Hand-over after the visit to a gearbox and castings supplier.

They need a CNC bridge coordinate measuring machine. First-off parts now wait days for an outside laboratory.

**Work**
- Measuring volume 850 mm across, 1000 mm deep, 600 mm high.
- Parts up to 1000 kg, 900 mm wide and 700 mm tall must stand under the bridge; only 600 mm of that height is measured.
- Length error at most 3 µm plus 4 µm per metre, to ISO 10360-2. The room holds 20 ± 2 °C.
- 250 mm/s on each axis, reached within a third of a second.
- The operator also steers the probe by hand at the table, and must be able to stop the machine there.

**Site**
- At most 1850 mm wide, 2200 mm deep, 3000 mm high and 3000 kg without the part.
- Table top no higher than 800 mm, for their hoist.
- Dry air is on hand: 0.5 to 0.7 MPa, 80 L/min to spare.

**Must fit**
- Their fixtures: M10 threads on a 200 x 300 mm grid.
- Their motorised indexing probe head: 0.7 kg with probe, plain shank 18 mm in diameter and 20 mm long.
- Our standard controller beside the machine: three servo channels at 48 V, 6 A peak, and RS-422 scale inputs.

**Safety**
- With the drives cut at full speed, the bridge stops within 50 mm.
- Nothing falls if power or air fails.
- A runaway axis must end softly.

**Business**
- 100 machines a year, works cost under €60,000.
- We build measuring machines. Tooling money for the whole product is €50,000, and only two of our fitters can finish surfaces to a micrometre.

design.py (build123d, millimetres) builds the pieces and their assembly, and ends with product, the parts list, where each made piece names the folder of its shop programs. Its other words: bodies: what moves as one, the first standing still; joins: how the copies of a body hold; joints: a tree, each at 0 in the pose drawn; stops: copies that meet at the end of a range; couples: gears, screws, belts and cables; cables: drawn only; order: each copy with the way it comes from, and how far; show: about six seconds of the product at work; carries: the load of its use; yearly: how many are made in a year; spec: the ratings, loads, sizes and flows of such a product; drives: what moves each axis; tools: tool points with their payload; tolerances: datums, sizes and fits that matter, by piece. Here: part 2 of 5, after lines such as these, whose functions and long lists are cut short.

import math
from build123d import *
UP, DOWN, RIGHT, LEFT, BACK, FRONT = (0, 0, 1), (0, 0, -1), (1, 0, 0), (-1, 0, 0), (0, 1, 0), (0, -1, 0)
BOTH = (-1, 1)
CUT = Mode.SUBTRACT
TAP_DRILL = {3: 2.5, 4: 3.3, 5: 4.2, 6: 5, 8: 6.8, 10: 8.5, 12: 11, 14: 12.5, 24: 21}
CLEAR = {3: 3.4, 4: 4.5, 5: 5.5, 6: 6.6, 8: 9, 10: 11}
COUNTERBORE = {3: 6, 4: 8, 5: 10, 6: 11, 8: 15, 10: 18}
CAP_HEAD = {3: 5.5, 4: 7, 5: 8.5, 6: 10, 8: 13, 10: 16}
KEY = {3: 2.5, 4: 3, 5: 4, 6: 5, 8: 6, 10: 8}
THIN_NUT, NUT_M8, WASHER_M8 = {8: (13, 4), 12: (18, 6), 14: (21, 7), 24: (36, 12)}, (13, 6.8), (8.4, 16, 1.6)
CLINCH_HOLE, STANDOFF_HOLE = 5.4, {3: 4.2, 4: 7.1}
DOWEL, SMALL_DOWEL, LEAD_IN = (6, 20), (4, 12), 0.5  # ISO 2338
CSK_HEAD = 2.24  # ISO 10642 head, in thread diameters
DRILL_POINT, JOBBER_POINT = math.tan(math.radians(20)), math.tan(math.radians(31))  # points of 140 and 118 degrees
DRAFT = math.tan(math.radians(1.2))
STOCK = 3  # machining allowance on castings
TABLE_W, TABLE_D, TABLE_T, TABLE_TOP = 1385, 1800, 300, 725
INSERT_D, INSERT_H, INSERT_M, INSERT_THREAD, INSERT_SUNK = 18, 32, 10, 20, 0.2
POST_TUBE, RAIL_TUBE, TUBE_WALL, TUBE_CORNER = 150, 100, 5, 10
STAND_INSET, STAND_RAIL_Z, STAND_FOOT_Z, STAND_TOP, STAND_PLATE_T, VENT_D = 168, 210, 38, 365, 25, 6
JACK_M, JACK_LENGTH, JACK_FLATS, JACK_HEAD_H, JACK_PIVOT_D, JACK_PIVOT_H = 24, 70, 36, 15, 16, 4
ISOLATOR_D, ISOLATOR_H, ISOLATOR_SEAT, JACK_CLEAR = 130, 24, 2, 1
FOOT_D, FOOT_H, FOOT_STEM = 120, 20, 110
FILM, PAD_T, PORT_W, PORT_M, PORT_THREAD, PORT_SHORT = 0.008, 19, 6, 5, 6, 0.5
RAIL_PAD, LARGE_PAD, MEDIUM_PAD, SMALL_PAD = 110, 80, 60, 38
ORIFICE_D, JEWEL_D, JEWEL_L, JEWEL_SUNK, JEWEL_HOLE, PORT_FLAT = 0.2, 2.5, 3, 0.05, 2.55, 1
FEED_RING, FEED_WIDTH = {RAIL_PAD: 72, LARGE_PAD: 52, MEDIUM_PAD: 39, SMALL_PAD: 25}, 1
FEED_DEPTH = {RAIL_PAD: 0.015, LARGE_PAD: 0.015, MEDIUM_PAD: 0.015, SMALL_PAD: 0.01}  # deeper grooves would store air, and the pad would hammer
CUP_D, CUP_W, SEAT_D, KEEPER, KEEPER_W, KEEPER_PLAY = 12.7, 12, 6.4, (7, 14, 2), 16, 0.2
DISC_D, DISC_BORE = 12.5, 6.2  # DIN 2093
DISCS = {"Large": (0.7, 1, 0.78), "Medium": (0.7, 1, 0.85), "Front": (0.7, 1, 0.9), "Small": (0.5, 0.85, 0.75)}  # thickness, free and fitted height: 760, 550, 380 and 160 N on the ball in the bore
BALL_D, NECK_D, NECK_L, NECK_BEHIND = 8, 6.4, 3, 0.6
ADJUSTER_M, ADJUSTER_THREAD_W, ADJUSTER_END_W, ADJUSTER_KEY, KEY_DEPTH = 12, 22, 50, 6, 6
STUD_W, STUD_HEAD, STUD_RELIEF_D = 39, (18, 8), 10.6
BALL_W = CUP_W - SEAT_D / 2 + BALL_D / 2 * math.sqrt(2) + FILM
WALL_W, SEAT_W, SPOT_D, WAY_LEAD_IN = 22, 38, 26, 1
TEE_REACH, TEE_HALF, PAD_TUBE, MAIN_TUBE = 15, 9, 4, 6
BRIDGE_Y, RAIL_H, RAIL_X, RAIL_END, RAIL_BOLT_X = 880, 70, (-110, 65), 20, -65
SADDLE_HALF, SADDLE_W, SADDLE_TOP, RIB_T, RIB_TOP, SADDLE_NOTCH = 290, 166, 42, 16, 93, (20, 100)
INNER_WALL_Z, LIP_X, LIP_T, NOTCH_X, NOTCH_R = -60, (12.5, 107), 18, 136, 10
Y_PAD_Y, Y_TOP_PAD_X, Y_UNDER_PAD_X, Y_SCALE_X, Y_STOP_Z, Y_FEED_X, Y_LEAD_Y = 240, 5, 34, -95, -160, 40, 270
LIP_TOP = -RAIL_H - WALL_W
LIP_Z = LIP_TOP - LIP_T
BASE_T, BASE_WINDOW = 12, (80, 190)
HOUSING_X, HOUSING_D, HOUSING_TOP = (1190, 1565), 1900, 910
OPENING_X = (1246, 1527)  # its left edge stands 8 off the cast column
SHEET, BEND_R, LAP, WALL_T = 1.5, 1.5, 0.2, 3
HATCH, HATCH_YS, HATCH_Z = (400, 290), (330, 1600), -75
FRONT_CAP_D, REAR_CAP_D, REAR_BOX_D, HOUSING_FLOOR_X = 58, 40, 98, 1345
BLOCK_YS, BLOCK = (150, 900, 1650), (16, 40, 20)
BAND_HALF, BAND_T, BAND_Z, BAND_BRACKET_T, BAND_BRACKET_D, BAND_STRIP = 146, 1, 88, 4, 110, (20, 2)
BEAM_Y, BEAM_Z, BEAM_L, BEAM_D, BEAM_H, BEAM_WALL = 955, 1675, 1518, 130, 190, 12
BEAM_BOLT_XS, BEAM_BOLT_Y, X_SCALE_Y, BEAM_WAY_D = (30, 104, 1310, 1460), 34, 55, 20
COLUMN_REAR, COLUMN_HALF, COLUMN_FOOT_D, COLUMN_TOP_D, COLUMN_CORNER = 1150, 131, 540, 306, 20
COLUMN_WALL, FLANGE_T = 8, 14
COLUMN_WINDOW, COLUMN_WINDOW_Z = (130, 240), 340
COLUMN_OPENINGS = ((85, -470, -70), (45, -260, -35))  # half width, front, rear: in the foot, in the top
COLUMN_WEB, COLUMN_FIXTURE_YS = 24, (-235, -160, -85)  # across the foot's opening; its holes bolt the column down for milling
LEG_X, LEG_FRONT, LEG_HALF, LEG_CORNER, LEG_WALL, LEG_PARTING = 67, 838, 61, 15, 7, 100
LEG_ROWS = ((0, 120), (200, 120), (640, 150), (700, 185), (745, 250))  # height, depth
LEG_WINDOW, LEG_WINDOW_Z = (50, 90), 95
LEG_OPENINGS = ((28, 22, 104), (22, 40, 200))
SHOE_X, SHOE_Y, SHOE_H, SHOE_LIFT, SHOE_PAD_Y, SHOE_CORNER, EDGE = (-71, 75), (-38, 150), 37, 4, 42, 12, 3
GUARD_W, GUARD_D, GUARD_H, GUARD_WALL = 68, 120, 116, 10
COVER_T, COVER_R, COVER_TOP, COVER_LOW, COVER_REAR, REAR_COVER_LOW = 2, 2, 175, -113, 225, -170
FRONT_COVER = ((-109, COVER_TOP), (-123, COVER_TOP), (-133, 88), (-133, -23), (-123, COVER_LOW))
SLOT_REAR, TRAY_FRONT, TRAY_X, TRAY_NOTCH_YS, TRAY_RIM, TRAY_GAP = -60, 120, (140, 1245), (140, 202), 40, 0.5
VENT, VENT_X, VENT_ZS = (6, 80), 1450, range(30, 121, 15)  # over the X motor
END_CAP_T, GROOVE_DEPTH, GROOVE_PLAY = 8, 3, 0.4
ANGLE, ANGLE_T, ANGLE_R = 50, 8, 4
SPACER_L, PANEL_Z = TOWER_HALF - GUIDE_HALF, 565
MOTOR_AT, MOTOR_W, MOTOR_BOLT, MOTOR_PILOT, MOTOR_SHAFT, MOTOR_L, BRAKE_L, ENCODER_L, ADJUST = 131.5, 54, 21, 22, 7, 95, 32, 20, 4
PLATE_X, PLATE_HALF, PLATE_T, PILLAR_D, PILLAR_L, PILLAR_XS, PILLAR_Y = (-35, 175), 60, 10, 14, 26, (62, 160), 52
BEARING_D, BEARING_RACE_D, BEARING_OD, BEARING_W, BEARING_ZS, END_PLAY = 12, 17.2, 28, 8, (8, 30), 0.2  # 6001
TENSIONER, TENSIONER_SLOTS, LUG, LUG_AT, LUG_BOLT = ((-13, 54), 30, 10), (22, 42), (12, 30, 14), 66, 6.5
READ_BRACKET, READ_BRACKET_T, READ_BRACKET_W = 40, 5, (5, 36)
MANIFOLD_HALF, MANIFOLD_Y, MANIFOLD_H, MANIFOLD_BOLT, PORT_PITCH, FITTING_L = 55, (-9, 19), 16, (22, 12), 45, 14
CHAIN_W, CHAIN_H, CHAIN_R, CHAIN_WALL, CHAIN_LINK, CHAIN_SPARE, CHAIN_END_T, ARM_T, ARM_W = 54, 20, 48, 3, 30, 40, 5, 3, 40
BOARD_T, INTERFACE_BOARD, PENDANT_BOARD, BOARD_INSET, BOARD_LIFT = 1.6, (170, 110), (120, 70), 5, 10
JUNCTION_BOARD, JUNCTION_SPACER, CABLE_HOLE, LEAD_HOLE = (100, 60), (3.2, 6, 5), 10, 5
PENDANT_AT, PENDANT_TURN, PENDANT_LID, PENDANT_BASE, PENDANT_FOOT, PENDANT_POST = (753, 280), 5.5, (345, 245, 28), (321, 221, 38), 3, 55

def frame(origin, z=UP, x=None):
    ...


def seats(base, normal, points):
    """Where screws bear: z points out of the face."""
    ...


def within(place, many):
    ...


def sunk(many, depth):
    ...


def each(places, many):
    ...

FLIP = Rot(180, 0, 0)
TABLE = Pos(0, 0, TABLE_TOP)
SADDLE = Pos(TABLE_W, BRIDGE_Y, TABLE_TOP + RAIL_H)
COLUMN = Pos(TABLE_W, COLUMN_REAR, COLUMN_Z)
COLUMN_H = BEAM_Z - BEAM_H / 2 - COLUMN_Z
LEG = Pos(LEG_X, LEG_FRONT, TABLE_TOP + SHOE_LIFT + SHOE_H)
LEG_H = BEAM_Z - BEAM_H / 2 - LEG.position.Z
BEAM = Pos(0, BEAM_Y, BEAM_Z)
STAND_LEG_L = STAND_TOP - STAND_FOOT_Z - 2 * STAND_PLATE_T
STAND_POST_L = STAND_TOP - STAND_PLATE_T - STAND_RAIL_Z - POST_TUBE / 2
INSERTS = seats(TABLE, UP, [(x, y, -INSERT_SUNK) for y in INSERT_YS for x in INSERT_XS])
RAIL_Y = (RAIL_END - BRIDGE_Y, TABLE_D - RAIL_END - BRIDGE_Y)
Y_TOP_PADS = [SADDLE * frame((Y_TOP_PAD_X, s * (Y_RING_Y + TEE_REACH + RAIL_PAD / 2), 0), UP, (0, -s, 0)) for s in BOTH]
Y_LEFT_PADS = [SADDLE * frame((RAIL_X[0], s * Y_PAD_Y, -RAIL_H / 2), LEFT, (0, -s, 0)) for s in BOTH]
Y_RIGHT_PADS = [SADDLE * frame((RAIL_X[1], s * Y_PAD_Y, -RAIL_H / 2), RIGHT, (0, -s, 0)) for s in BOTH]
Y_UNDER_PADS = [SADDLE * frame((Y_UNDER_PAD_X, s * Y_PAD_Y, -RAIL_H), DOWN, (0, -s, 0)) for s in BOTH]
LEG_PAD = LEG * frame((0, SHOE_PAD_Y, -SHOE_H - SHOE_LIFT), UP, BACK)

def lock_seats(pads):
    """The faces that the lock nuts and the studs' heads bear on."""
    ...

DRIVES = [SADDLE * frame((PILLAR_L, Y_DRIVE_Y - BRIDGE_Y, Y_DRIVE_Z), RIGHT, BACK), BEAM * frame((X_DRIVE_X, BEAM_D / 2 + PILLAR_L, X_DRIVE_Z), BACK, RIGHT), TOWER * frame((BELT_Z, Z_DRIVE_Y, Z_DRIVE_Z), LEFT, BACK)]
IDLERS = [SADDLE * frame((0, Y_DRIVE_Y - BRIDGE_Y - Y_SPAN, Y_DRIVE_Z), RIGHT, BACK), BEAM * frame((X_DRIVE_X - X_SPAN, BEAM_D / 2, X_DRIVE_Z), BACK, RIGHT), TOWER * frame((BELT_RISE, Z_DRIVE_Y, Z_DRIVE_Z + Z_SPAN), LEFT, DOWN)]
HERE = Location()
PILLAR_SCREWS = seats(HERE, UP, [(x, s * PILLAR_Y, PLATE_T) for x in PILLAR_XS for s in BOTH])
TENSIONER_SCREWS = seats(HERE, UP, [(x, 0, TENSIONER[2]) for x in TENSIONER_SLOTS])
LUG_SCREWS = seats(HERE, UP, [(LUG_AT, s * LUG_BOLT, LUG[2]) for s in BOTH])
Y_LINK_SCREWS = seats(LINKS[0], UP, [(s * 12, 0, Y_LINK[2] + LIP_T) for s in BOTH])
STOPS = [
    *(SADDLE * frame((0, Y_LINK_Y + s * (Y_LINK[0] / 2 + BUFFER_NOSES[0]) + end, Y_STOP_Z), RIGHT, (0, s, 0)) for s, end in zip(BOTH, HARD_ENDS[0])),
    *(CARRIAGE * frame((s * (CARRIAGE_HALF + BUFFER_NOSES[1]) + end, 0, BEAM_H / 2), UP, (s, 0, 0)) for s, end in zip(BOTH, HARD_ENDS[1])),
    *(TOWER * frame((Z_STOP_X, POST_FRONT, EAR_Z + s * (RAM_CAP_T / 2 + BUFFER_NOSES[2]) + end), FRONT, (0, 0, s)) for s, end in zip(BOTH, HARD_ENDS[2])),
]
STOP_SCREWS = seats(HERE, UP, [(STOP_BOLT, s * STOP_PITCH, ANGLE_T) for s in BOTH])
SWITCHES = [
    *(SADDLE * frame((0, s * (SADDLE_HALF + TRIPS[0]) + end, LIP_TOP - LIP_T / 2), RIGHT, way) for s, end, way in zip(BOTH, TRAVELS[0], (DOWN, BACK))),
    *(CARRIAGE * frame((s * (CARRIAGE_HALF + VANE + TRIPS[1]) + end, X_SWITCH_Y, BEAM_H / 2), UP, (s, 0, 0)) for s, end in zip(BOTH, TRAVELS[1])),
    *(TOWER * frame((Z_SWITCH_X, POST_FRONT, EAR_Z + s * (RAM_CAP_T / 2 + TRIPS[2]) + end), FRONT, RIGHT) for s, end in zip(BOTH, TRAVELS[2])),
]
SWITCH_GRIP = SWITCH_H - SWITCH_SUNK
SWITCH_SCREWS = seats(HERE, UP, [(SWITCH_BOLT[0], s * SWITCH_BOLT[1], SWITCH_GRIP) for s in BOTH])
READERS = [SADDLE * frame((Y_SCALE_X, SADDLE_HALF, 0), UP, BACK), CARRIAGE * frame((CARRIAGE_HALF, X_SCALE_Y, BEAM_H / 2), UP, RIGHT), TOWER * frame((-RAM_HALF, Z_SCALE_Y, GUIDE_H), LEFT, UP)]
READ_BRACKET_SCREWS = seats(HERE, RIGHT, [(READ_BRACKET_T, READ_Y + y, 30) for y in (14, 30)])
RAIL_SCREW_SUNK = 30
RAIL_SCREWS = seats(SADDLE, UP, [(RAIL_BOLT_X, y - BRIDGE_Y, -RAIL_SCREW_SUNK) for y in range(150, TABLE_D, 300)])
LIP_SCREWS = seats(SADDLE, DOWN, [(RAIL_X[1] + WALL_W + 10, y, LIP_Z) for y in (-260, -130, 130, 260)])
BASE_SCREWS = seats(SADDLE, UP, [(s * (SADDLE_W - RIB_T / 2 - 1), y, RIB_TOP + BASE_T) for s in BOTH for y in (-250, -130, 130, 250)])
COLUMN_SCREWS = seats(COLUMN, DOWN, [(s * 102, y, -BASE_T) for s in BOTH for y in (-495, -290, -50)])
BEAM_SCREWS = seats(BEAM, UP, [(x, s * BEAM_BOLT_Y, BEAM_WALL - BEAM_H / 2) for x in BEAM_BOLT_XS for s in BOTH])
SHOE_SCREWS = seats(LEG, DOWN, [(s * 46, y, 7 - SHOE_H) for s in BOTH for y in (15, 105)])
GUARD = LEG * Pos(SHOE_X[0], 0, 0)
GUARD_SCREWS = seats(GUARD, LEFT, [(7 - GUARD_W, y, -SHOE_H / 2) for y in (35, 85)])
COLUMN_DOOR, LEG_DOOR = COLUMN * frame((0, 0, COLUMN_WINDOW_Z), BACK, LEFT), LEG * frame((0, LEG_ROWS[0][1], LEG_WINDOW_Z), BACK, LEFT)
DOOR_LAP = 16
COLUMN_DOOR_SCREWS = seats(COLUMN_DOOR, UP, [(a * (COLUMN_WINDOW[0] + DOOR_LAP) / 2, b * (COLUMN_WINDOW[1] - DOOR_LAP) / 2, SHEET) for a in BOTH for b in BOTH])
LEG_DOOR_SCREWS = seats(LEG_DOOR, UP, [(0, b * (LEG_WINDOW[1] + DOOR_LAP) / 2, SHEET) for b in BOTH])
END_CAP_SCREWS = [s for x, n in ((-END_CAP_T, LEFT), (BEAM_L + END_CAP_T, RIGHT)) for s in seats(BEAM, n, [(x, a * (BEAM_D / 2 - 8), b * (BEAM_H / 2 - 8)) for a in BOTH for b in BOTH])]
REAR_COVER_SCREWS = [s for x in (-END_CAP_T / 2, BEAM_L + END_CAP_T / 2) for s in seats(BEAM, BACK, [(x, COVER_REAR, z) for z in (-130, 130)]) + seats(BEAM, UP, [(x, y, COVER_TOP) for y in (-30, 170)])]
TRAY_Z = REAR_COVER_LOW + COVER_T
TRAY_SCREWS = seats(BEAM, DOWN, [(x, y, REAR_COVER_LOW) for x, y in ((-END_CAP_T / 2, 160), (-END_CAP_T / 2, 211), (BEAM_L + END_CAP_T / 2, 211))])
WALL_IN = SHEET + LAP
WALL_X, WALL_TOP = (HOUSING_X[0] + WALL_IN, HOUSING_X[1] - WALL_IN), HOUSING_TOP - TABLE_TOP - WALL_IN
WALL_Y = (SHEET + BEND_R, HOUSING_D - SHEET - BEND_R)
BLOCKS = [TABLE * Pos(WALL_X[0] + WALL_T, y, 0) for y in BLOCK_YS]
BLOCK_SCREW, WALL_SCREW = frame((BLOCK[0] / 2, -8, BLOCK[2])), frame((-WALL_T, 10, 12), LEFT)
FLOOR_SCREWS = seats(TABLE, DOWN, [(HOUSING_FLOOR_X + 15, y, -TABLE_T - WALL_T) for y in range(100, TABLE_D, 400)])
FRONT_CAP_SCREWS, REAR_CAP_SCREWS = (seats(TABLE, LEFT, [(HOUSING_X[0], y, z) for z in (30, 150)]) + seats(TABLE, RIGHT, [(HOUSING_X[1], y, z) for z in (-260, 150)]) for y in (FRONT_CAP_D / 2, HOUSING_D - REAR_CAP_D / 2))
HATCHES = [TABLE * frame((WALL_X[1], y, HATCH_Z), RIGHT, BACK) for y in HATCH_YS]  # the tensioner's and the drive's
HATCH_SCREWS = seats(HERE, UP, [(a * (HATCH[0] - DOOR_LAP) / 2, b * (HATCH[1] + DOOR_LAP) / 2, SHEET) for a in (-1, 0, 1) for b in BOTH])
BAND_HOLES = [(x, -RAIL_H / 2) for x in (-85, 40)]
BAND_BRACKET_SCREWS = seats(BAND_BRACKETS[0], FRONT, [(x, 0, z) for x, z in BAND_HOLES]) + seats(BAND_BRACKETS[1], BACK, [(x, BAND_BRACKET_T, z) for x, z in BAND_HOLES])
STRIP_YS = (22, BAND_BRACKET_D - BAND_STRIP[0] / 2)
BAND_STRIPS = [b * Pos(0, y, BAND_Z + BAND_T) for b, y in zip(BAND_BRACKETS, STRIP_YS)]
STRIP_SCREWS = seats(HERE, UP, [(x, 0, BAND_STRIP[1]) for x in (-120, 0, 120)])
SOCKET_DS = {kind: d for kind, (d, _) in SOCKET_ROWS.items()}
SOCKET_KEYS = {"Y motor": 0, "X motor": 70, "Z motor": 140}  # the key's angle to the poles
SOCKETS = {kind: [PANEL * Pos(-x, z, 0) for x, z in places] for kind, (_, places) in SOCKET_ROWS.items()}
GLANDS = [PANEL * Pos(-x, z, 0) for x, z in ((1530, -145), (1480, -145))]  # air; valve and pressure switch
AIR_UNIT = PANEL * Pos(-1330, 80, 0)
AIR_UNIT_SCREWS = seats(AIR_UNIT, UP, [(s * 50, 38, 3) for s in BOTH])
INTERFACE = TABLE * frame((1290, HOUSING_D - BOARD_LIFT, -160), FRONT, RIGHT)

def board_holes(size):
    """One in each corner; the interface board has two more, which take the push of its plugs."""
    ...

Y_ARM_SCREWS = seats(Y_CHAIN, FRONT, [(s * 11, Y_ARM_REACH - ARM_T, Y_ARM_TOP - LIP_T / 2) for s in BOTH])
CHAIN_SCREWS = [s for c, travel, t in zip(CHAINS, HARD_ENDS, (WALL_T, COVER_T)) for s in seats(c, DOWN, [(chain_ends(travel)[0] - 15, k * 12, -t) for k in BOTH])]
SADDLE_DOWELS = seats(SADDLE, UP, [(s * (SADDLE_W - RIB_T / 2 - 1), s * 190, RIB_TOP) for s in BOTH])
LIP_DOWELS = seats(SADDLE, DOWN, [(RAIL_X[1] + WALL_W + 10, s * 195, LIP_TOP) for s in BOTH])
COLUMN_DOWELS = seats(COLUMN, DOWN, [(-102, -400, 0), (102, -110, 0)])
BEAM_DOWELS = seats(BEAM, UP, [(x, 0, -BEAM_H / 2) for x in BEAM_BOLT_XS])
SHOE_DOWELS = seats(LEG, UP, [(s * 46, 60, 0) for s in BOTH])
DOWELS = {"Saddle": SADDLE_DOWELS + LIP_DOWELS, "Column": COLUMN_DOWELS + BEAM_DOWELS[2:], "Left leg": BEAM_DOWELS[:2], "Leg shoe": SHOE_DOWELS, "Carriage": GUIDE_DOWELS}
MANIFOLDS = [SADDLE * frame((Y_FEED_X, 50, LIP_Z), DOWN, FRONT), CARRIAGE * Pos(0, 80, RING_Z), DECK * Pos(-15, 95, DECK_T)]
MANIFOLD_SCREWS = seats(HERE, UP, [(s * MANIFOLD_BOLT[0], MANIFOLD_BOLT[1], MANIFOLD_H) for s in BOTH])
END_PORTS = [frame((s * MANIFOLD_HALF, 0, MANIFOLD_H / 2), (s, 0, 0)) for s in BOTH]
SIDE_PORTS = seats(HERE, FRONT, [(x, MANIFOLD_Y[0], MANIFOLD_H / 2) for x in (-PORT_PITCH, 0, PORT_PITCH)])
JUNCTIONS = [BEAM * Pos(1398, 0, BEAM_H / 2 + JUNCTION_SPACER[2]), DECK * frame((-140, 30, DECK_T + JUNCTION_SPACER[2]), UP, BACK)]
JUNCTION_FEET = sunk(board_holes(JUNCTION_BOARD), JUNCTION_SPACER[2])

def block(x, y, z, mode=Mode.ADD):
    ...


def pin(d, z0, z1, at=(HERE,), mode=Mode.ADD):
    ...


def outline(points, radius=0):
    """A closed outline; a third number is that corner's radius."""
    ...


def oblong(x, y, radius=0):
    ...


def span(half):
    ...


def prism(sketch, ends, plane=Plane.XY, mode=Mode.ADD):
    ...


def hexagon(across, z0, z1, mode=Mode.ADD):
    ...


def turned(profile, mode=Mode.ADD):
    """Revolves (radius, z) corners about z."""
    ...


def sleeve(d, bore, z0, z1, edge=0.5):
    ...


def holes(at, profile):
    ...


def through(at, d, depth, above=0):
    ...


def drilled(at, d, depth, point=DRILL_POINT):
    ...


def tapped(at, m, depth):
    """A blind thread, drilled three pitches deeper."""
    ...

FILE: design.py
def counterbored(at, m, grip, above):
    holes(at, [(COUNTERBORE[m] / 2, above), (COUNTERBORE[m] / 2, 0), (CLEAR[m] / 2, 0), (CLEAR[m] / 2, -grip)])


def countersunk(at, m, grip):
    r = CSK_HEAD * m / 2
    holes(at, [(r, 0), (CLEAR[m] / 2, CLEAR[m] / 2 - r), (CLEAR[m] / 2, -grip)])


def reamed(at, wall=None, dowel=DOWEL):
    """An H7 hole with a lead-in for half a dowel; blind, unless it passes a wall."""
    r, depth = dowel[0] / 2, wall or dowel[1] / 2 + 2
    holes(at, [(r + LEAD_IN, 0), (r, -LEAD_IN), (r, -depth)] + ([] if wall else [(0, -depth - r * DRILL_POINT)]))


def facing(places):
    return [place * FLIP for place in places]


def slots(at, width, travel, depth):
    with BuildSketch() as slot:
        SlotCenterToCenter(travel, width)
    for place in at:
        prism(slot.sketch, (-depth, 0), Plane(place), CUT)


def way_lead_in(half, end, inward, plane, depth):
    """Bevels the end of a way on two opposite faces."""
    c = WAY_LEAD_IN
    for s in BOTH:
        prism(outline([(end - inward * c, s * (half - 2 * c)), (end + 2 * inward * c, s * (half + c)), (end - inward * c, s * (half + c))]), span(depth), plane, CUT)


def beside(line, distance):
    """The polyline that runs this far to the left of another."""
    ways = [(Vector(*b) - Vector(*a)).normalized() for a, b in zip(line, line[1:])]
    lefts = [Vector(-w.Y, w.X) for w in ways]
    return [tuple(Vector(*p) + (a + b) * (distance / (1 + a.dot(b))))[:2] for p, a, b in zip(line, lefts[:1] + lefts, lefts + lefts[-1:])]


def folded(line, t, r):
    """The section of a bent sheet whose outer face follows the line; all bends turn left."""
    inner = beside(line, t)
    bends = range(1, len(line) - 1)
    return outline([(*p, r + t if k in bends else 0) for k, p in enumerate(line)] + [(*p, r if k in bends else 0) for k, p in enumerate(inner)][::-1])


def flange(start, end, outward, inward, height, t=SHEET, r=BEND_R):
    """A flange on a panel's outer edge from start to end; it stands toward inward."""
    plane = Plane(start, x_dir=outward, z_dir=Vector(outward).cross(Vector(inward)))
    reach = (Vector(end) - Vector(start)).dot(plane.z_dir)
    prism(folded([(-2 * (r + t), 0), (0, 0), (0, height)], t, r), sorted((0, reach)), plane)


def pan(size, z, way):
    """A tray with four flanges, open toward way."""
    a, b, inset = size[0] / 2, size[1] / 2, SHEET + BEND_R
    block(span(a - inset), span(b - inset), (z, z + way * SHEET))
    for s in BOTH:
        flange((s * a, inset - b, z), (s * a, b - inset, z), (s, 0, 0), (0, 0, way), size[2])
        flange((inset - a, s * b, z), (a - inset, s * b, z), (0, s, 0), (0, 0, way), size[2])


def angle_section(a, b, t=ANGLE_T, r=ANGLE_R):
    return [(0, 0, 0.5), (a, 0, 0.5), (a, t, 0.5), (t, t, r), (t, b, 0.5), (0, b, 0.5)]


def tube_section(w, h, wall, outer, inner):
    return oblong(span(w / 2), span(h / 2), outer), oblong(span(w / 2 - wall), span(h / 2 - wall), inner)


def hollow(section, ends, plane=Plane.XY):
    prism(section[0], ends, plane)
    prism(section[1], ends, plane, CUT)


def ruled(sections, mode=Mode.ADD):
    add(Solid.make_loft([s.wire() for s in sections], ruled=True), mode=mode)


# ================================================================ standard parts
def make_cap_screw(m, length):
    with BuildPart() as part:
        pin(m, -length, 0)
        pin(CAP_HEAD[m], 0, m)
        hexagon(KEY[m], m * 0.45, m, CUT)
    return part.part


def make_button_screw(m, length):
    with BuildPart() as part:
        turned([(0, -length), (m / 2, -length), (m / 2, 0), (m * 0.95, 0), (m * 0.95, m * 0.1), (m * 0.8, m * 0.3), (m * 0.4, m * 0.55), (0, m * 0.55)])
        hexagon(m * 0.6, m * 0.2, m, CUT)
    return part.part


def make_countersunk_screw(m, length):
    with BuildPart() as part:
        turned([(0, -length), (m / 2, -length), (m / 2, (1 - CSK_HEAD) * m / 2), (CSK_HEAD * m / 2, 0), (0, 0)])
        hexagon(m * 0.6, -m * 0.4, 0, CUT)
    return part.part


def make_set_screw(m, length):
    with BuildPart() as part:
        pin(m, -length, 0)
        hexagon(m / 2, -m / 2, 0, CUT)
    return part.part


def make_dowel(d, length):
    with BuildPart() as part:
        turned(sleeve(d, 0, 0, length, d / 10))
    return part.part


def make_washer(bore, outside, t):
    with BuildPart() as part:
        pin(outside, 0, t)
        pin(bore, 0, t, mode=CUT)
    return part.part


def make_nut(m, across, height):
    with BuildPart() as part:
        hexagon(across, 0, height)
        pin(m, 0, height, mode=CUT)
    return part.part


def make_thin_nut(m):
    return make_nut(m, *THIN_NUT[m])


def make_clinch_nut():
    with BuildPart() as part:
        turned([(2, -0.9), (CLINCH_HOLE / 2, -0.9), (CLINCH_HOLE / 2, 0), (3.95, 0), (3.95, 2), (2, 2)])
    return part.part


def make_standoff(m, length):
    with BuildPart() as part:
        pin(STANDOFF_HOLE[m], 0, length)
        pin(m, 0, length, mode=CUT)
    return part.part


def make_spacer():
    with BuildPart() as part:
        hexagon(8, 0, SPACER_L)
        pin(4, -8, 0)
        pin(4, SPACER_L - 12, SPACER_L, mode=CUT)
    return part.part


def make_gland():
    with BuildPart() as part:
        turned([(4, -8), (6, -8), (6, 3.5), (8.3, 5.5), (8.3, 17), (6, 22), (4, 22)])
        hexagon(15, 0, 3.5)
        pin(8, 0, 3.5, mode=CUT)
    return part.part


def make_rubber_foot():
    with BuildPart() as part:
        turned([(0, -PENDANT_FOOT), (4.2, -PENDANT_FOOT), (5, 0), (0, 0)])
    return part.part


def make_bearing_ring(bore, outside):
    with BuildPart() as part:
        pin(outside, 0, BEARING_W)
        pin(bore, 0, BEARING_W, mode=CUT)
    return part.part


# ================================================================ stand and table
def stand_tube(w, h):
    return tube_section(w, h, TUBE_WALL, TUBE_CORNER, TUBE_CORNER - TUBE_WALL)


def make_stand_leg():
    with BuildPart() as part:
        hollow(stand_tube(POST_TUBE, POST_TUBE), (0, STAND_LEG_L))
    return part.part


def make_stand_post():
    with BuildPart() as part:
        hollow(stand_tube(POST_TUBE, RAIL_TUBE), (0, STAND_POST_L))
    return part.part


def make_stand_rail(length):
    with BuildPart() as part:
        hollow(stand_tube(RAIL_TUBE, POST_TUBE), span(length / 2), Plane.YZ)
        through([frame((0, 0, -POST_TUBE / 2), DOWN)], VENT_D, TUBE_WALL)  # weld vent
    return part.part


def make_stand_plate():
    with BuildPart() as part:
        prism(oblong(span(POST_TUBE / 2), span(POST_TUBE / 2), TUBE_CORNER), (0, STAND_PLATE_T))
        pin(JACK_M, 0, STAND_PLATE_T, mode=CUT)
    return part.part


def make_levelling_foot():
    with BuildPart() as part:
        turned([(0, 0), (FOOT_D / 2, 0), (FOOT_D / 2, FOOT_H / 2), (FOOT_D / 4, FOOT_H), (JACK_M / 2, FOOT_H), (JACK_M / 2, FOOT_STEM), (0, FOOT_STEM)])
    return part.part


JACK_R, JACK_HEX_H, PIVOT_R = JACK_FLATS / math.sqrt(3), JACK_HEAD_H - JACK_PIVOT_H, JACK_PIVOT_D / 2
JACK_PROFILE = [
    (0, -JACK_LENGTH), (JACK_M / 2 - 2, -JACK_LENGTH), (JACK_M / 2, 2 - JACK_LENGTH), (JACK_M / 2, 0, 1), (JACK_R - 2, 0), (JACK_R + 1, 1.5),
    (JACK_R + 1, JACK_HEX_H - 1.5), (JACK_R - 2, JACK_HEX_H), (PIVOT_R, JACK_HEX_H, 1), (PIVOT_R, JACK_HEAD_H - LEAD_IN), (PIVOT_R - LEAD_IN, JACK_HEAD_H), (0, JACK_HEAD_H),
]


def make_jack_screw():
    """A spanner turns it on its small pivot: 39 N m lift the table's rear."""
    with BuildPart() as part:
        turned(JACK_PROFILE)
        hexagon(JACK_FLATS, -JACK_LENGTH, JACK_HEAD_H, Mode.INTERSECT)
    return part.part


def make_isolator():
    with BuildPart() as part:
        turned(sleeve(ISOLATOR_D, 0, 0, ISOLATOR_H, 2))
        pin(JACK_PIVOT_D + 0.4, 0, ISOLATOR_SEAT, mode=CUT)
    return part.part


# threads that the stone mason sets in the granite: seats, size, where the thread starts under the seat, its depth
TABLE_THREADS = [(RAIL_SCREWS, 10, RAIL_H - RAIL_SCREW_SUNK, 25), (each(BLOCKS, [BLOCK_SCREW]), 6, BLOCK[2], 15), (FLOOR_SCREWS, 6, WALL_T, 15), (each(DRIVES[:1], PILLAR_SCREWS), 6, PLATE_T + PILLAR_L, 18), (each(IDLERS[:1], TENSIONER_SCREWS), 6, TENSIONER[2], 15), (each(IDLERS[:1], LUG_SCREWS), 4, LUG[2], 10), (each(STOPS[:2], STOP_SCREWS), 6, ANGLE_T, 12), (each(SWITCHES[:2], SWITCH_SCREWS), 3, SWITCH_GRIP, 8)]
RAIL_THREADS = [(BAND_BRACKET_SCREWS, 6, BAND_BRACKET_T, 15)]


def make_table():
    with BuildPart() as part:
        block((0, TABLE_W), (0, TABLE_D), (-TABLE_T, 0))
        chamfer(part.edges(), 2)
        through(within(TABLE, INSERTS), INSERT_D + 0.2, INSERT_H, INSERT_SUNK)
        for at, m, start, depth in TABLE_THREADS:
            through(within(TABLE, sunk(at, start)), m, depth)
    return part.part


INSERT_PROFILE = sleeve(INSERT_D, 0, -INSERT_H, 0)
INSERT_GROOVES, INSERT_GROOVE = (-23, -14), (3, 1)  # keys for the epoxy: lower edges; width, depth


def make_table_insert():
    with BuildPart() as part:
        turned(INSERT_PROFILE)
        for z in INSERT_GROOVES:
            prism(oblong(span(INSERT_D), span(INSERT_D)), (z, z + INSERT_GROOVE[0]), mode=CUT)
            pin(INSERT_D - 2 * INSERT_GROOVE[1], z, z + INSERT_GROOVE[0])
        tapped([HERE], INSERT_M, INSERT_THREAD)
    return part.part


def make_y_rail():
    with BuildPart() as part:
        block(RAIL_X, RAIL_Y, (-RAIL_H, 0))
        chamfer(part.edges(), 1)
        counterbored(within(SADDLE, RAIL_SCREWS), 10, RAIL_H, RAIL_SCREW_SUNK)
        for at, m, start, depth in RAIL_THREADS:
            through(within(SADDLE, sunk(at, start)), m, depth)
    return part.part


# ================================================================ air bearings
def pad_profile(d):
    """Its back has a cup for a disc spring, a groove for the keeper and a cone for the ball."""
    cup, groove, top = CUP_D / 2, (KEEPER[1] + KEEPER_PLAY) / 2, KEEPER_W + KEEPER[2]
    return [*sleeve(d, 0, 0, PAD_T)[:-1], (cup, PAD_T), (cup, top), (groove, top), (groove, KEEPER_W), (cup, KEEPER_W), (cup, CUP_W), (SEAT_D / 2, CUP_W), (0, CUP_W - SEAT_D / 2)]


def make_air_pad(d):
    """A cross and a ring, scribed into the lapped face, spread the air. At 0.4 MPa the four sizes carry 1350, 760, 450 and 180 N on a film of 8 um, and 1750, 1000, 600 and 230 N on 5 um."""
    ring = FEED_RING[d]
    with BuildSketch() as grooves:
        Circle((ring + FEED_WIDTH) / 2)
        Circle((ring - FEED_WIDTH) / 2, mode=CUT)
        for angle in (0, 90):
            Rectangle(ring, FEED_WIDTH, rotation=angle)
    with BuildPart() as part:
        turned(pad_profile(d))
        prism(grooves.sketch, (0, FEED_DEPTH[d]), mode=CUT)
        block((d / 2 - PORT_FLAT, d / 2), span(d / 2), (0, 2 * PORT_W), CUT)  # seat of the fitting's gasket
        port = [frame((d / 2 - PORT_FLAT, 0, PORT_W), RIGHT)]
        drilled(port, TAP_DRILL[PORT_M], d / 2 - PORT_FLAT - PORT_SHORT, JOBBER_POINT)
        through(port, PORT_M, PORT_THREAD)
        drilled([FLIP], JEWEL_HOLE, PORT_W)
    return part.part


def make_orifice():
    with BuildPart() as part:
        pin(JEWEL_D, JEWEL_SUNK, JEWEL_SUNK + JEWEL_L)
        pin(ORIFICE_D, JEWEL_SUNK, JEWEL_SUNK + JEWEL_L, mode=CUT)
    return part.part


def make_disc_spring(kind):
    t, _, height = DISCS[kind]
    with BuildPart() as part:
        turned([(DISC_D / 2, 0), (DISC_D / 2, t), (DISC_BORE / 2, height), (DISC_BORE / 2, height - t)])
    return part.part


NECK_W = BALL_W + NECK_BEHIND
BALL_END = [(0, BALL_W), (BALL_D / 2, BALL_W), (BALL_D / 2, ADJUSTER_THREAD_W - 2), (ADJUSTER_M / 2, ADJUSTER_THREAD_W)]
ADJUSTER_PROFILE = [*BALL_END, (ADJUSTER_M / 2, ADJUSTER_END_W - 1), (ADJUSTER_M / 2 - 1, ADJUSTER_END_W), (0, ADJUSTER_END_W)]
STUD_PROFILE = [*BALL_END, (ADJUSTER_M / 2, STUD_W), *sleeve(STUD_HEAD[0], 0, STUD_W, STUD_W + STUD_HEAD[1])[1:]]
NECK, STUD_RELIEF = (NECK_D, NECK_W), (STUD_RELIEF_D, STUD_W - NECK_L)


def make_ball_screw(profile, grooves):
    """Adjuster or stud. The pad's keeper snaps over the ball into the neck, and holds the pad on while there is no way under it."""
    end = profile[-1][1]
    with BuildPart() as part:
        turned(profile)
        with Locations((0, 0, BALL_W)):
            Sphere(BALL_D / 2)
        for d, w in grooves:
            revolve(Plane.XZ * oblong((d / 2, ADJUSTER_M), (w, w + NECK_L)), Axis.Z, mode=CUT)
        drilled([Pos(0, 0, end)], ADJUSTER_KEY, KEY_DEPTH + 1)
        hexagon(ADJUSTER_KEY, end - KEY_DEPTH, end, CUT)
    return part.part


def make_pad_adjuster():
    return make_ball_screw(ADJUSTER_PROFILE, [NECK])


def make_pad_stud():
    return make_ball_screw(STUD_PROFILE, [NECK, STUD_RELIEF])


def make_pad_fitting(tee):
    reach = TEE_REACH + PORT_FLAT
    with BuildPart() as part:
        pin(PORT_M, -4, 0)
        hexagon(8, 0, 4)
        pin(6, 4, reach)
        across = [frame((0, 0, reach), RIGHT)]
        pin(8, -TEE_HALF if tee else -4, TEE_HALF, across)
        pin(PAD_TUBE + 0.2, -TEE_HALF if tee else -2.5, TEE_HALF, across, CUT)
        pin(2, -4, reach, mode=CUT)
    return part.part


def make_fitting(tube):
    with BuildPart() as part:
        pin(PORT_M, -4, 0)
        hexagon(tube + 4, 0, 5)
        pin(tube + 3.5, 5, FITTING_L)
        pin(tube + 0.2, 3, FITTING_L, mode=CUT)
        pin(2.5, -4, 3, mode=CUT)
    return part.part


def make_plug():
    with BuildPart() as part:
        pin(PORT_M, -4, 0)
        hexagon(8, 0, 3)
    return part.part


def make_manifold():
    with BuildPart() as part:
        block(span(MANIFOLD_HALF), MANIFOLD_Y, (0, MANIFOLD_H))
        through(END_PORTS, TAP_DRILL[PORT_M], MANIFOLD_HALF)
        through(SIDE_PORTS, TAP_DRILL[PORT_M], -MANIFOLD_Y[0])
        through(END_PORTS, PORT_M, PORT_THREAD)
        through(SIDE_PORTS, PORT_M, PORT_THREAD - 1)
        through(MANIFOLD_SCREWS, CLEAR[4], MANIFOLD_H)
    return part.part


def adjuster_holes(place, pads, above=6):
    """Spot face and M12 x 1 thread for each pad's adjuster or stud."""
    holes(within(place, lock_seats(pads)), [(SPOT_D / 2, above), (SPOT_D / 2, 0), (ADJUSTER_M / 2, 0), (ADJUSTER_M / 2, WALL_W - SEAT_W - 3)])


def read_bracket_holes(place, reader):
    tapped(within(place, sunk(each([reader], READ_BRACKET_SCREWS), READ_BRACKET_T)), 4, 9)


# ================================================================ Y saddle, column and left leg
def saddle_casting():
    """As cast, parted at the underside of its plate."""
    def wall(inner, outer, tip):
        lean = (WALL_W - tip) * DRAFT
        return [(inner, WALL_W, 4), (inner + lean, tip, 4), (outer - lean, tip, 4), (outer, WALL_W, 4)]

    top, end = RIB_TOP + STOCK + 1, SADDLE_HALF + STOCK + 1
    rib = [(SADDLE_W + 1, WALL_W, 0), (SADDLE_W + 1 - (top - WALL_W) * DRAFT, top, 4), (SADDLE_W - RIB_T, top, 4), (SADDLE_W - RIB_T - (top - SADDLE_TOP) * DRAFT, SADDLE_TOP, 6)]
    left, right = RAIL_X[0] - WALL_W + 1, RAIL_X[1] + WALL_W - 1
    with BuildPart() as part:
        prism(outline(wall(left - 21, left, INNER_WALL_Z) + wall(right, right + 22, LIP_TOP - STOCK - 1) + rib + [(-x, z, r) for x, z, r in rib[::-1]]), span(end), Plane.XZ)
        sides = [(end - 130 * DRAFT, WALL_W - 130), (end, WALL_W), (end - 90 * DRAFT, WALL_W + 90)]
        prism(outline(sides + [(-y, z) for y, z in sides[::-1]]), span(SADDLE_W + 5), Plane.YZ, Mode.INTERSECT)
    return part.part


def make_saddle():
    with BuildPart() as part:
        add(saddle_casting())
        block(span(SADDLE_W + 5), span(SADDLE_HALF), (LIP_TOP, RIB_TOP), Mode.INTERSECT)
        prism(oblong((NOTCH_X, SADDLE_W + 20), SADDLE_NOTCH, NOTCH_R), (0, RIB_TOP), mode=CUT)  # cable way
        through([Pos(Y_SCALE_X, Y_LEAD_Y, SADDLE_TOP)], CABLE_HOLE, SADDLE_TOP - WALL_W)  # for the read head's lead
        adjuster_holes(SADDLE, Y_TOP_PADS + Y_LEFT_PADS + Y_RIGHT_PADS)
        tapped(within(SADDLE, sunk(LIP_SCREWS, LIP_T)), 8, 16)
        tapped(within(SADDLE, sunk(BASE_SCREWS, BASE_T)), 6, 16)
        reamed(within(SADDLE, DOWELS["Saddle"]))
        read_bracket_holes(SADDLE, READERS[0])
    return part.part


def make_saddle_lip():
    with BuildPart() as part:
        block(LIP_X, span(SADDLE_HALF), (LIP_Z, LIP_TOP))
        through(within(SADDLE, LIP_SCREWS), CLEAR[8], LIP_T)
        reamed(within(SADDLE, facing(LIP_DOWELS)), LIP_T)
        through(within(SADDLE, lock_seats(Y_UNDER_PADS)), ADJUSTER_M, LIP_T)
        through(within(SADDLE, each(MANIFOLDS[:1], sunk(MANIFOLD_SCREWS, MANIFOLD_H))), 4, LIP_T)
        through(within(SADDLE, Y_LINK_SCREWS), CLEAR[5], LIP_T)
        tapped(within(SADDLE, sunk(Y_ARM_SCREWS, ARM_T)), 5, 11)
    return part.part


def make_column_base():
    """Its window opens to the right, where the cables come up round the band."""
    a, b = BASE_WINDOW
    with BuildPart() as part:
        right = [(a, b), (a, SADDLE_NOTCH[1]), (SADDLE_W, SADDLE_NOTCH[1]), (SADDLE_W, COLUMN_FOOT_D / 2), (-SADDLE_W, COLUMN_FOOT_D / 2)]
        left = [(-SADDLE_W, -COLUMN_FOOT_D / 2), (SADDLE_W, -COLUMN_FOOT_D / 2), (SADDLE_W, SADDLE_NOTCH[0]), (a, SADDLE_NOTCH[0]), (a, -b), (-a, -b), (-a, b)]
        prism(outline(right + left, 6), (RIB_TOP, RIB_TOP + BASE_T))
        countersunk(within(SADDLE, BASE_SCREWS), 6, BASE_T)
        countersunk(within(SADDLE, COLUMN_SCREWS), 8, BASE_T)
        reamed(within(SADDLE, facing(SADDLE_DOWELS + COLUMN_DOWELS)), BASE_T)
    return part.part


def cast_section(z, front, rear, parting, half, corner, wall=0):
    """A level section of an upright casting that is drawn to the front and the rear."""
    right = [(half - wall - (parting - front - wall) * DRAFT, front + wall, corner - wall), (half - wall, parting, 0), (half - wall - (rear - parting - wall) * DRAFT, rear - wall, corner - wall)]
    return Pos(0, 0, z) * outline(right + [(-x, y, r) for x, y, r in right[::-1]])


def cast_room(sections):
    with BuildPart() as room:
        ruled(sections)
        levels = room.edges().group_by(Axis.Z)
        fillet(levels[0] + levels[-1], 3)
    return room.part


def opening(size, ends, parting, mode=CUT):
    """A cored opening in an end flange."""
    half, front, rear = size
    prism(cast_section(0, front, rear, min(max(parting, front + 12), rear - 12), half, 10), ends, mode=mode)


def window_core(size, depth, mode=CUT, door=HERE):
    """A cored service window, drawn to the rear."""
    ruled([door * Pos(0, 0, z) * oblong(span(size[0] / 2 - z * DRAFT), span(size[1] / 2 - z * DRAFT), 12) for z in depth], mode)


COLUMN_PARTING = -COLUMN_CORNER - 5


def column_section(z, wall=0):
    front = -COLUMN_FOOT_D + (COLUMN_FOOT_D - COLUMN_TOP_D) * z / COLUMN_H
    return cast_section(z, front, 0, COLUMN_PARTING, COLUMN_HALF, COLUMN_CORNER, wall)


def column_web(mode=Mode.ADD, stock=0):
    half, front, rear = COLUMN_OPENINGS[0]
    left, right = (oblong((s * COLUMN_WEB / 2, s * half), (front, rear), 10) for s in BOTH)
    prism(oblong(span(half / 2), (front - 5, rear + 5)) - left - right, (-stock, FLANGE_T), mode=mode)


def make_column():
    with BuildPart() as part:
        ruled([column_section(z) for z in (0, COLUMN_H)])
        add(cast_room([column_section(z, COLUMN_WALL) for z in (FLANGE_T, COLUMN_H - FLANGE_T)]), mode=CUT)
        opening(COLUMN_OPENINGS[0], (-1, FLANGE_T + 1), COLUMN_PARTING)
        opening(COLUMN_OPENINGS[1], (COLUMN_H - FLANGE_T - 1, COLUMN_H + 1), COLUMN_PARTING)
        column_web()
        through([Pos(0, y, FLANGE_T) for y in COLUMN_FIXTURE_YS], CLEAR[6], FLANGE_T)
        window_core(COLUMN_WINDOW, (-COLUMN_WALL - 1, 1), door=COLUMN.inverse() * COLUMN_DOOR)
        through(within(COLUMN, sunk(COLUMN_SCREWS, BASE_T)), 8, FLANGE_T)
        through(within(COLUMN, sunk(BEAM_SCREWS[4:], BEAM_WALL)), 10, FLANGE_T)
        through(within(COLUMN, sunk(COLUMN_DOOR_SCREWS, SHEET)), 4, COLUMN_WALL)
        reamed(within(COLUMN, DOWELS["Column"]), FLANGE_T)
    return part.part


def leg_sections(low, high, wall=0):
    rows = [(low, LEG_ROWS[0][1]), *((z + wall * (z > LEG_ROWS[2][0]), depth) for z, depth in LEG_ROWS[1:]), (high, LEG_ROWS[-1][1])]
    return [cast_section(z, 0, depth, LEG_PARTING, LEG_HALF, LEG_CORNER, wall) for z, depth in rows]

def make_left_leg():
    with BuildPart() as part:
        ruled(leg_sections(0, LEG_H))
        add(cast_room(leg_sections(FLANGE_T, LEG_H - FLANGE_T, LEG_WALL)), mode=CUT)
        opening(LEG_OPENINGS[0], (-1, FLANGE_T + 1), LEG_PARTING)
        opening(LEG_OPENINGS[1], (LEG_H - FLANGE_T - 1, LEG_H + 1), LEG_PARTING)
        window_core(LEG_WINDOW, (-LEG_WALL - 1, 1), door=LEG.inverse() * LEG_DOOR)
        through(within(LEG, sunk(SHOE_SCREWS, SHOE_H - 7)), 6, FLANGE_T)
        through(within(LEG, sunk(BEAM_SCREWS[:4], BEAM_WALL)), 10, FLANGE_T)
        through(within(LEG, sunk(LEG_DOOR_SCREWS, SHEET)), 4, LEG_WALL)
        reamed(within(LEG, DOWELS["Left leg"] + facing(SHOE_DOWELS)), FLANGE_T)
    return part.part


def make_door(window, place, screws):
    """A service cover."""
    with BuildPart() as part:
        prism(oblong(span(window[0] / 2 + DOOR_LAP), span(window[1] / 2 + DOOR_LAP), 8), (0, SHEET))
        through(within(place, screws), CLEAR[4], SHEET)
    return part.part


def make_leg_shoe():
    elbow, roof = SHOE_PAD_Y + LARGE_PAD / 2 + TEE_REACH, WALL_W - SHOE_LIFT - SHOE_H
    with BuildPart() as part:
        prism(oblong(SHOE_X, SHOE_Y, SHOE_CORNER), (-SHOE_H, 0))
        chamfer(part.edges().group_by(Axis.Z)[-1], EDGE)
        pin(LARGE_PAD + 6, -SHOE_H, roof, [Pos(0, SHOE_PAD_Y, 0)], CUT)
        prism(oblong(span(11), (SHOE_PAD_Y, elbow + 11), 8), (-SHOE_H, roof), mode=CUT)
        through([Pos(0, elbow, 0)], CABLE_HOLE, SHOE_H)
        adjuster_holes(LEG, [LEG_PAD])
        counterbored(within(LEG, SHOE_SCREWS), 6, SHOE_H, 7)
        tapped(within(LEG, sunk(GUARD_SCREWS, GUARD_W - 7)), 6, 12)
        reamed(within(LEG, SHOE_DOWELS))
    return part.part


def make_edge_guard():
    """Hangs 4 mm beside the table's edge."""
    with BuildPart() as part:
        prism(oblong((0, GUARD_D), (-GUARD_H, 0), SHOE_CORNER), (-GUARD_W, 0), Plane.YZ)
        chamfer(part.edges().group_by(Axis.X)[0], EDGE)
        prism(oblong((GUARD_WALL, GUARD_D - GUARD_WALL), (GUARD_WALL - GUARD_H, -SHOE_H), 12), (GUARD_WALL - GUARD_W, 0), Plane.YZ, CUT)
        counterbored(within(GUARD, GUARD_SCREWS), 6, GUARD_W, 7)
    return part.part


# ================================================================ beam and its covers
BEAM_SECTION = (BEAM_D, BEAM_H, BEAM_WALL, 2, 10)
BEAM_WAYS = (LEG_X, TABLE_W)  # for the left leg's air tube


def make_beam():
    """Its four ways are ground before the hard coat and lapped after it; the carriage goes on from the left."""
    with BuildPart() as part:
        hollow(tube_section(*BEAM_SECTION), (0, BEAM_L), Plane.YZ)
        way_lead_in(BEAM_D / 2, 0, 1, Plane.XY, BEAM_H)
        way_lead_in(BEAM_H / 2, 0, 1, Plane.XZ, BEAM_D)
        through(within(BEAM, BEAM_SCREWS), CLEAR[10], BEAM_WALL)
        through(within(BEAM, sunk(BEAM_SCREWS, BEAM_WALL - BEAM_H)), COUNTERBORE[10], BEAM_WALL)  # for the driver
        through(seats(HERE, DOWN, [(x, 0, -BEAM_H / 2) for x in BEAM_WAYS]), BEAM_WAY_D, BEAM_WALL)
        for at, m, start in ((each(STOPS[2:4], STOP_SCREWS), 6, ANGLE_T), (each(DRIVES[1:2], PILLAR_SCREWS), 6, PLATE_T + PILLAR_L), (each(IDLERS[1:2], TENSIONER_SCREWS), 6, TENSIONER[2]), (each(IDLERS[1:2], LUG_SCREWS), 4, LUG[2]), (each(JUNCTIONS[:1], JUNCTION_FEET), 3, 0)):
            through(within(BEAM, sunk(at, start)), m, BEAM_WALL)
        tapped(within(BEAM, sunk(each(SWITCHES[2:4], SWITCH_SCREWS), SWITCH_GRIP)), 3, 7)
        tapped(within(BEAM, sunk(END_CAP_SCREWS, END_CAP_T)), 6, 15)
        reamed(within(BEAM, facing(BEAM_DOWELS)), BEAM_WALL)
    return part.part


def make_front_cover():
    with BuildPart() as part:
        prism(folded(FRONT_COVER, COVER_T, COVER_R), (GROOVE_PLAY - GROOVE_DEPTH, BEAM_L + GROOVE_DEPTH - GROOVE_PLAY), Plane.YZ)
    return part.part


def make_rear_cover():
    """Comes off by itself, and lays the top and rear ways and the X drive open."""
    with BuildPart() as part:
        prism(folded([(COVER_REAR, REAR_COVER_LOW), (COVER_REAR, COVER_TOP), (SLOT_REAR, COVER_TOP)], COVER_T, COVER_R), (-END_CAP_T, BEAM_L + END_CAP_T), Plane.YZ)
        slots([frame((VENT_X, COVER_REAR, z), BACK, RIGHT) for z in VENT_ZS], *VENT, COVER_T)
        through(within(BEAM, REAR_COVER_SCREWS), CLEAR[4], COVER_T)
    return part.part


def make_chain_tray():
    """Carries the X cable chain from end cap to end cap; notched for leg and column, it also closes the room under the X pulleys."""
    ends, rear = (-END_CAP_T, BEAM_L + END_CAP_T), COVER_REAR - COVER_T - TRAY_GAP
    with BuildPart() as part:
        block(ends, (TRAY_FRONT, rear - COVER_T - COVER_R), (REAR_COVER_LOW, TRAY_Z))
        flange((TRAY_GAP, rear, REAR_COVER_LOW), (BEAM_L - TRAY_GAP, rear, REAR_COVER_LOW), BACK, UP, TRAY_RIM, COVER_T, COVER_R)
        for end, x, y in zip(ends, TRAY_X, TRAY_NOTCH_YS):
            block((end, x), (TRAY_FRONT, y), (REAR_COVER_LOW, TRAY_Z), CUT)
        through(within(BEAM, TRAY_SCREWS + CHAIN_SCREWS[2:]), CLEAR[4], COVER_T)
    return part.part


def make_end_cap(side):
    """side -1 is the left cap, 1 the right one; a groove takes the front cover's end."""
    place = BEAM * Pos(BEAM_L * (side > 0), 0, 0)
    rim, top, rear, low = 3, COVER_TOP - COVER_T, COVER_REAR - COVER_T, TRAY_Z
    front = beside(FRONT_COVER, -rim)
    edge = [(SLOT_REAR - 2, top, 0), (SLOT_REAR - 12, front[0][1], 0), (*front[1], 5), *front[2:4], (front[4][0], COVER_LOW - rim, 3), (TRAY_FRONT - 60, COVER_LOW - rim, 20), (TRAY_FRONT, low, 20), (rear, low, 4), (rear, top, 4)]
    line = [(FRONT_COVER[0][0] + 2, COVER_TOP), *FRONT_COVER[1:-1], (FRONT_COVER[-1][0] + 0.7, COVER_LOW - 6)]
    with BuildPart() as part:
        prism(outline(edge), sorted((0, side * END_CAP_T)), Plane.YZ)
        prism(folded(beside(line, -GROOVE_PLAY), COVER_T + 2 * GROOVE_PLAY, COVER_R - GROOVE_PLAY), sorted((0, side * GROOVE_DEPTH)), Plane.YZ, CUT)
        mine = slice(4, 8) if side > 0 else slice(0, 4)
        countersunk(within(place, END_CAP_SCREWS[mine]), 6, END_CAP_T)
        tapped(within(place, sunk(REAR_COVER_SCREWS[mine] + (TRAY_SCREWS[2:] if side > 0 else TRAY_SCREWS[:2]), COVER_T)), 4, 8)
    return part.part


# ================================================================ guideway housing
def cap_threads(left):
    through(within(TABLE, sunk([s for k, s in enumerate(FRONT_CAP_SCREWS + REAR_CAP_SCREWS) if (k % 4 < 2) == left], WALL_IN)), 4, WALL_T)


def make_inner_wall():
    """Thick enough to lean on: 500 N on a wall or its lip don't bring it onto the saddle."""
    with BuildPart() as part:
        prism(folded([(OPENING_X[0], WALL_TOP), (WALL_X[0], WALL_TOP), (WALL_X[0], 1)], WALL_T, WALL_T), (-WALL_Y[1], -WALL_Y[0]), Plane.XZ)
        through(within(TABLE, each(BLOCKS, [WALL_SCREW])), CLEAR[4], WALL_T)
        cap_threads(True)
    return part.part


def make_outer_wall():
    """Its floor is the tray of the Y cable chain; drive, belt and adjusters are served through two hatches."""
    floor = -TABLE_T - WALL_T
    with BuildPart() as part:
        prism(folded([(HOUSING_FLOOR_X, floor), (WALL_X[1], floor), (WALL_X[1], WALL_TOP), (OPENING_X[1], WALL_TOP)], WALL_T, WALL_T), (-WALL_Y[1], -WALL_Y[0]), Plane.XZ)
        for hatch in within(TABLE, HATCHES):
            prism(oblong(span(HATCH[0] / 2), span(HATCH[1] / 2), 12), (-WALL_T, 0), Plane(hatch), CUT)
        through(within(TABLE, sunk(each(HATCHES, HATCH_SCREWS), SHEET)), 4, WALL_T)
        slots([s * Rot(0, 0, 90) for s in within(TABLE, FLOOR_SCREWS)], CLEAR[6], 4, WALL_T)
        through(within(TABLE, CHAIN_SCREWS[:2]), CLEAR[4], WALL_T)
        cap_threads(False)
    return part.part


def make_front_cap():
    (left, right), top, low, inset = HOUSING_X, HOUSING_TOP - TABLE_TOP, -TABLE_T - WALL_T, SHEET + BEND_R
    with BuildPart() as part:
        prism(outline([(left + inset, 1), (TABLE_W + 1, 1), (TABLE_W + 1, low), (right - inset, low), (right - inset, top - inset), (left + inset, top - inset)]), (-SHEET, 0), Plane.XZ)
        flange((left + inset, 0, top), (right - inset, 0, top), UP, BACK, FRONT_CAP_D)
        flange((left, 0, 1), (left, 0, top - inset), LEFT, BACK, FRONT_CAP_D)
        flange((right, 0, low), (right, 0, top - inset), RIGHT, BACK, FRONT_CAP_D)
        through(within(TABLE, FRONT_CAP_SCREWS), CLEAR[4], SHEET)
    return part.part


def make_rear_cap():
    """Closes the housing behind the table and carries the sockets, the air unit and the interface board."""
    (left, right), top, low, inset, y = HOUSING_X, HOUSING_TOP - TABLE_TOP, -TABLE_T - WALL_T - WALL_IN, SHEET + BEND_R, HOUSING_D
    with BuildPart() as part:
        block((left + inset, right - inset), (y - SHEET, y), (low + inset, top - inset))
        flange((left + inset, y, top), (right - inset, y, top), UP, FRONT, REAR_CAP_D)
        flange((left + inset, y, low), (right - inset, y, low), DOWN, FRONT, REAR_BOX_D)
        flange((left, y, low + inset), (left, y, top - inset), LEFT, FRONT, REAR_BOX_D)
        flange((right, y, low + inset), (right, y, top - inset), RIGHT, FRONT, REAR_CAP_D)
        through(within(TABLE, REAR_CAP_SCREWS), CLEAR[4], SHEET)
        for kind, d in SOCKET_DS.items():
            through(within(TABLE, SOCKETS[kind]), d + 0.4, SHEET)
        through(within(TABLE, GLANDS), 12.4, SHEET)
        through(within(TABLE, sunk(AIR_UNIT_SCREWS, 3)), CLINCH_HOLE, SHEET)
        through(within(TABLE, sunk(each([INTERFACE], board_holes(INTERFACE_BOARD)), BOARD_LIFT - SHEET)), STANDOFF_HOLE[3], SHEET)
    return part.part


def make_housing_block():
    with BuildPart() as part:
        block((0, BLOCK[0]), span(BLOCK[1] / 2), (0, BLOCK[2]))
        through([BLOCK_SCREW], CLEAR[6], BLOCK[2])
        through(sunk([WALL_SCREW], WALL_T), 4, BLOCK[0])
    return part.part


def make_band_bracket():
    t = BAND_BRACKET_T
    with BuildPart() as part:
        prism(folded([(BAND_BRACKET_D, BAND_Z), (0, BAND_Z), (0, 10 - RAIL_H)], t, t), span(BAND_HALF), Plane.YZ)
        through(seats(HERE, FRONT, [(x, 0, z) for x, z in BAND_HOLES]), CLEAR[6], t)
        through(each([Pos(0, y, BAND_Z - BAND_STRIP[1]) for y in STRIP_YS], STRIP_SCREWS), 4, t)
    return part.part


def make_cover_band():
    """Stands still; the saddle's ribs pass round its edges, under the housing's lips."""
    first, last = (p.position.Y for p in within(SADDLE, BAND_STRIPS))
    with BuildPart() as part:
        block(span(BAND_HALF), (first - BAND_STRIP[0] / 2, last + BAND_STRIP[0] / 2), (BAND_Z, BAND_Z + BAND_T))
        slots([s * Rot(0, 0, 90) for s in within(SADDLE, sunk(each(BAND_STRIPS, STRIP_SCREWS), BAND_STRIP[1]))], CLEAR[4], 2 * ADJUST, BAND_T)  # to pull it taut
    return part.part


def make_band_strip():
    with BuildPart() as part:
        prism(oblong(span(BAND_HALF), span(BAND_STRIP[0] / 2), 2), (0, BAND_STRIP[1]))
        through(STRIP_SCREWS, CLEAR[4], BAND_STRIP[1])
    return part.part


def make_socket(kind):
    """A round panel socket with its key."""
    r = SOCKET_DS[kind] / 2
    with BuildPart() as part:
        turned([(r - 2, -20), (r, -20), (r, 0), (r + 4, 0), (r + 4, 3), (r - 1, 3), (r - 1, 16), (r - 2, 16), (r - 2, 4), (0, 4), (0, -10), (r - 2, -10)])
        with Locations(Rot(0, 0, SOCKET_KEYS.get(kind, 0)) * Pos(0, r - 2.5, 10)):
            Box(2, 2, 12)
    return part.part


AIR_STAGES, AIR_AXIS, AIR_HALF = (-90, -45, 0, 45, 90), 35, 112


def make_air_unit():
    """Shut-off valve, filter, mist separator, regulator with gauge, solenoid valve with pressure switch."""
    with BuildPart() as part:
        block(span(70), (-20, 48), (0, 3))
        block(span(60), span(12), (3, AIR_AXIS))
        pin(16, -AIR_HALF - 12, AIR_HALF + 12, [frame((0, 0, AIR_AXIS), RIGHT)])
        for x in AIR_STAGES:
            block((x - 20, x + 20), span(20), (AIR_AXIS - 20, AIR_AXIS + 20))
        valve, regulator, separator, strainer, cock = (frame((x, 0, AIR_AXIS), BACK) for x in AIR_STAGES)
        pin(36, -105, -20, [separator, strainer])
        pin(10, -120, -105, [separator, strainer])
        pin(30, -70, -20, [regulator])
        pin(28, 20, 42, [cock])
        pin(22, 20, 75, [valve])
        pin(18, -50, -20, [valve])
        pin(42, AIR_AXIS + 20, AIR_AXIS + 42, [Pos(AIR_STAGES[1], 0, 0)])
        through(within(AIR_UNIT, AIR_UNIT_SCREWS), CLEAR[4], 3)
    return part.part


def make_board(size):
    with BuildPart() as part:
        block(span(size[0] / 2), span(size[1] / 2), (0, BOARD_T))
        through(sunk(board_holes(size), -BOARD_T), 3.2, BOARD_T)
    return part.part
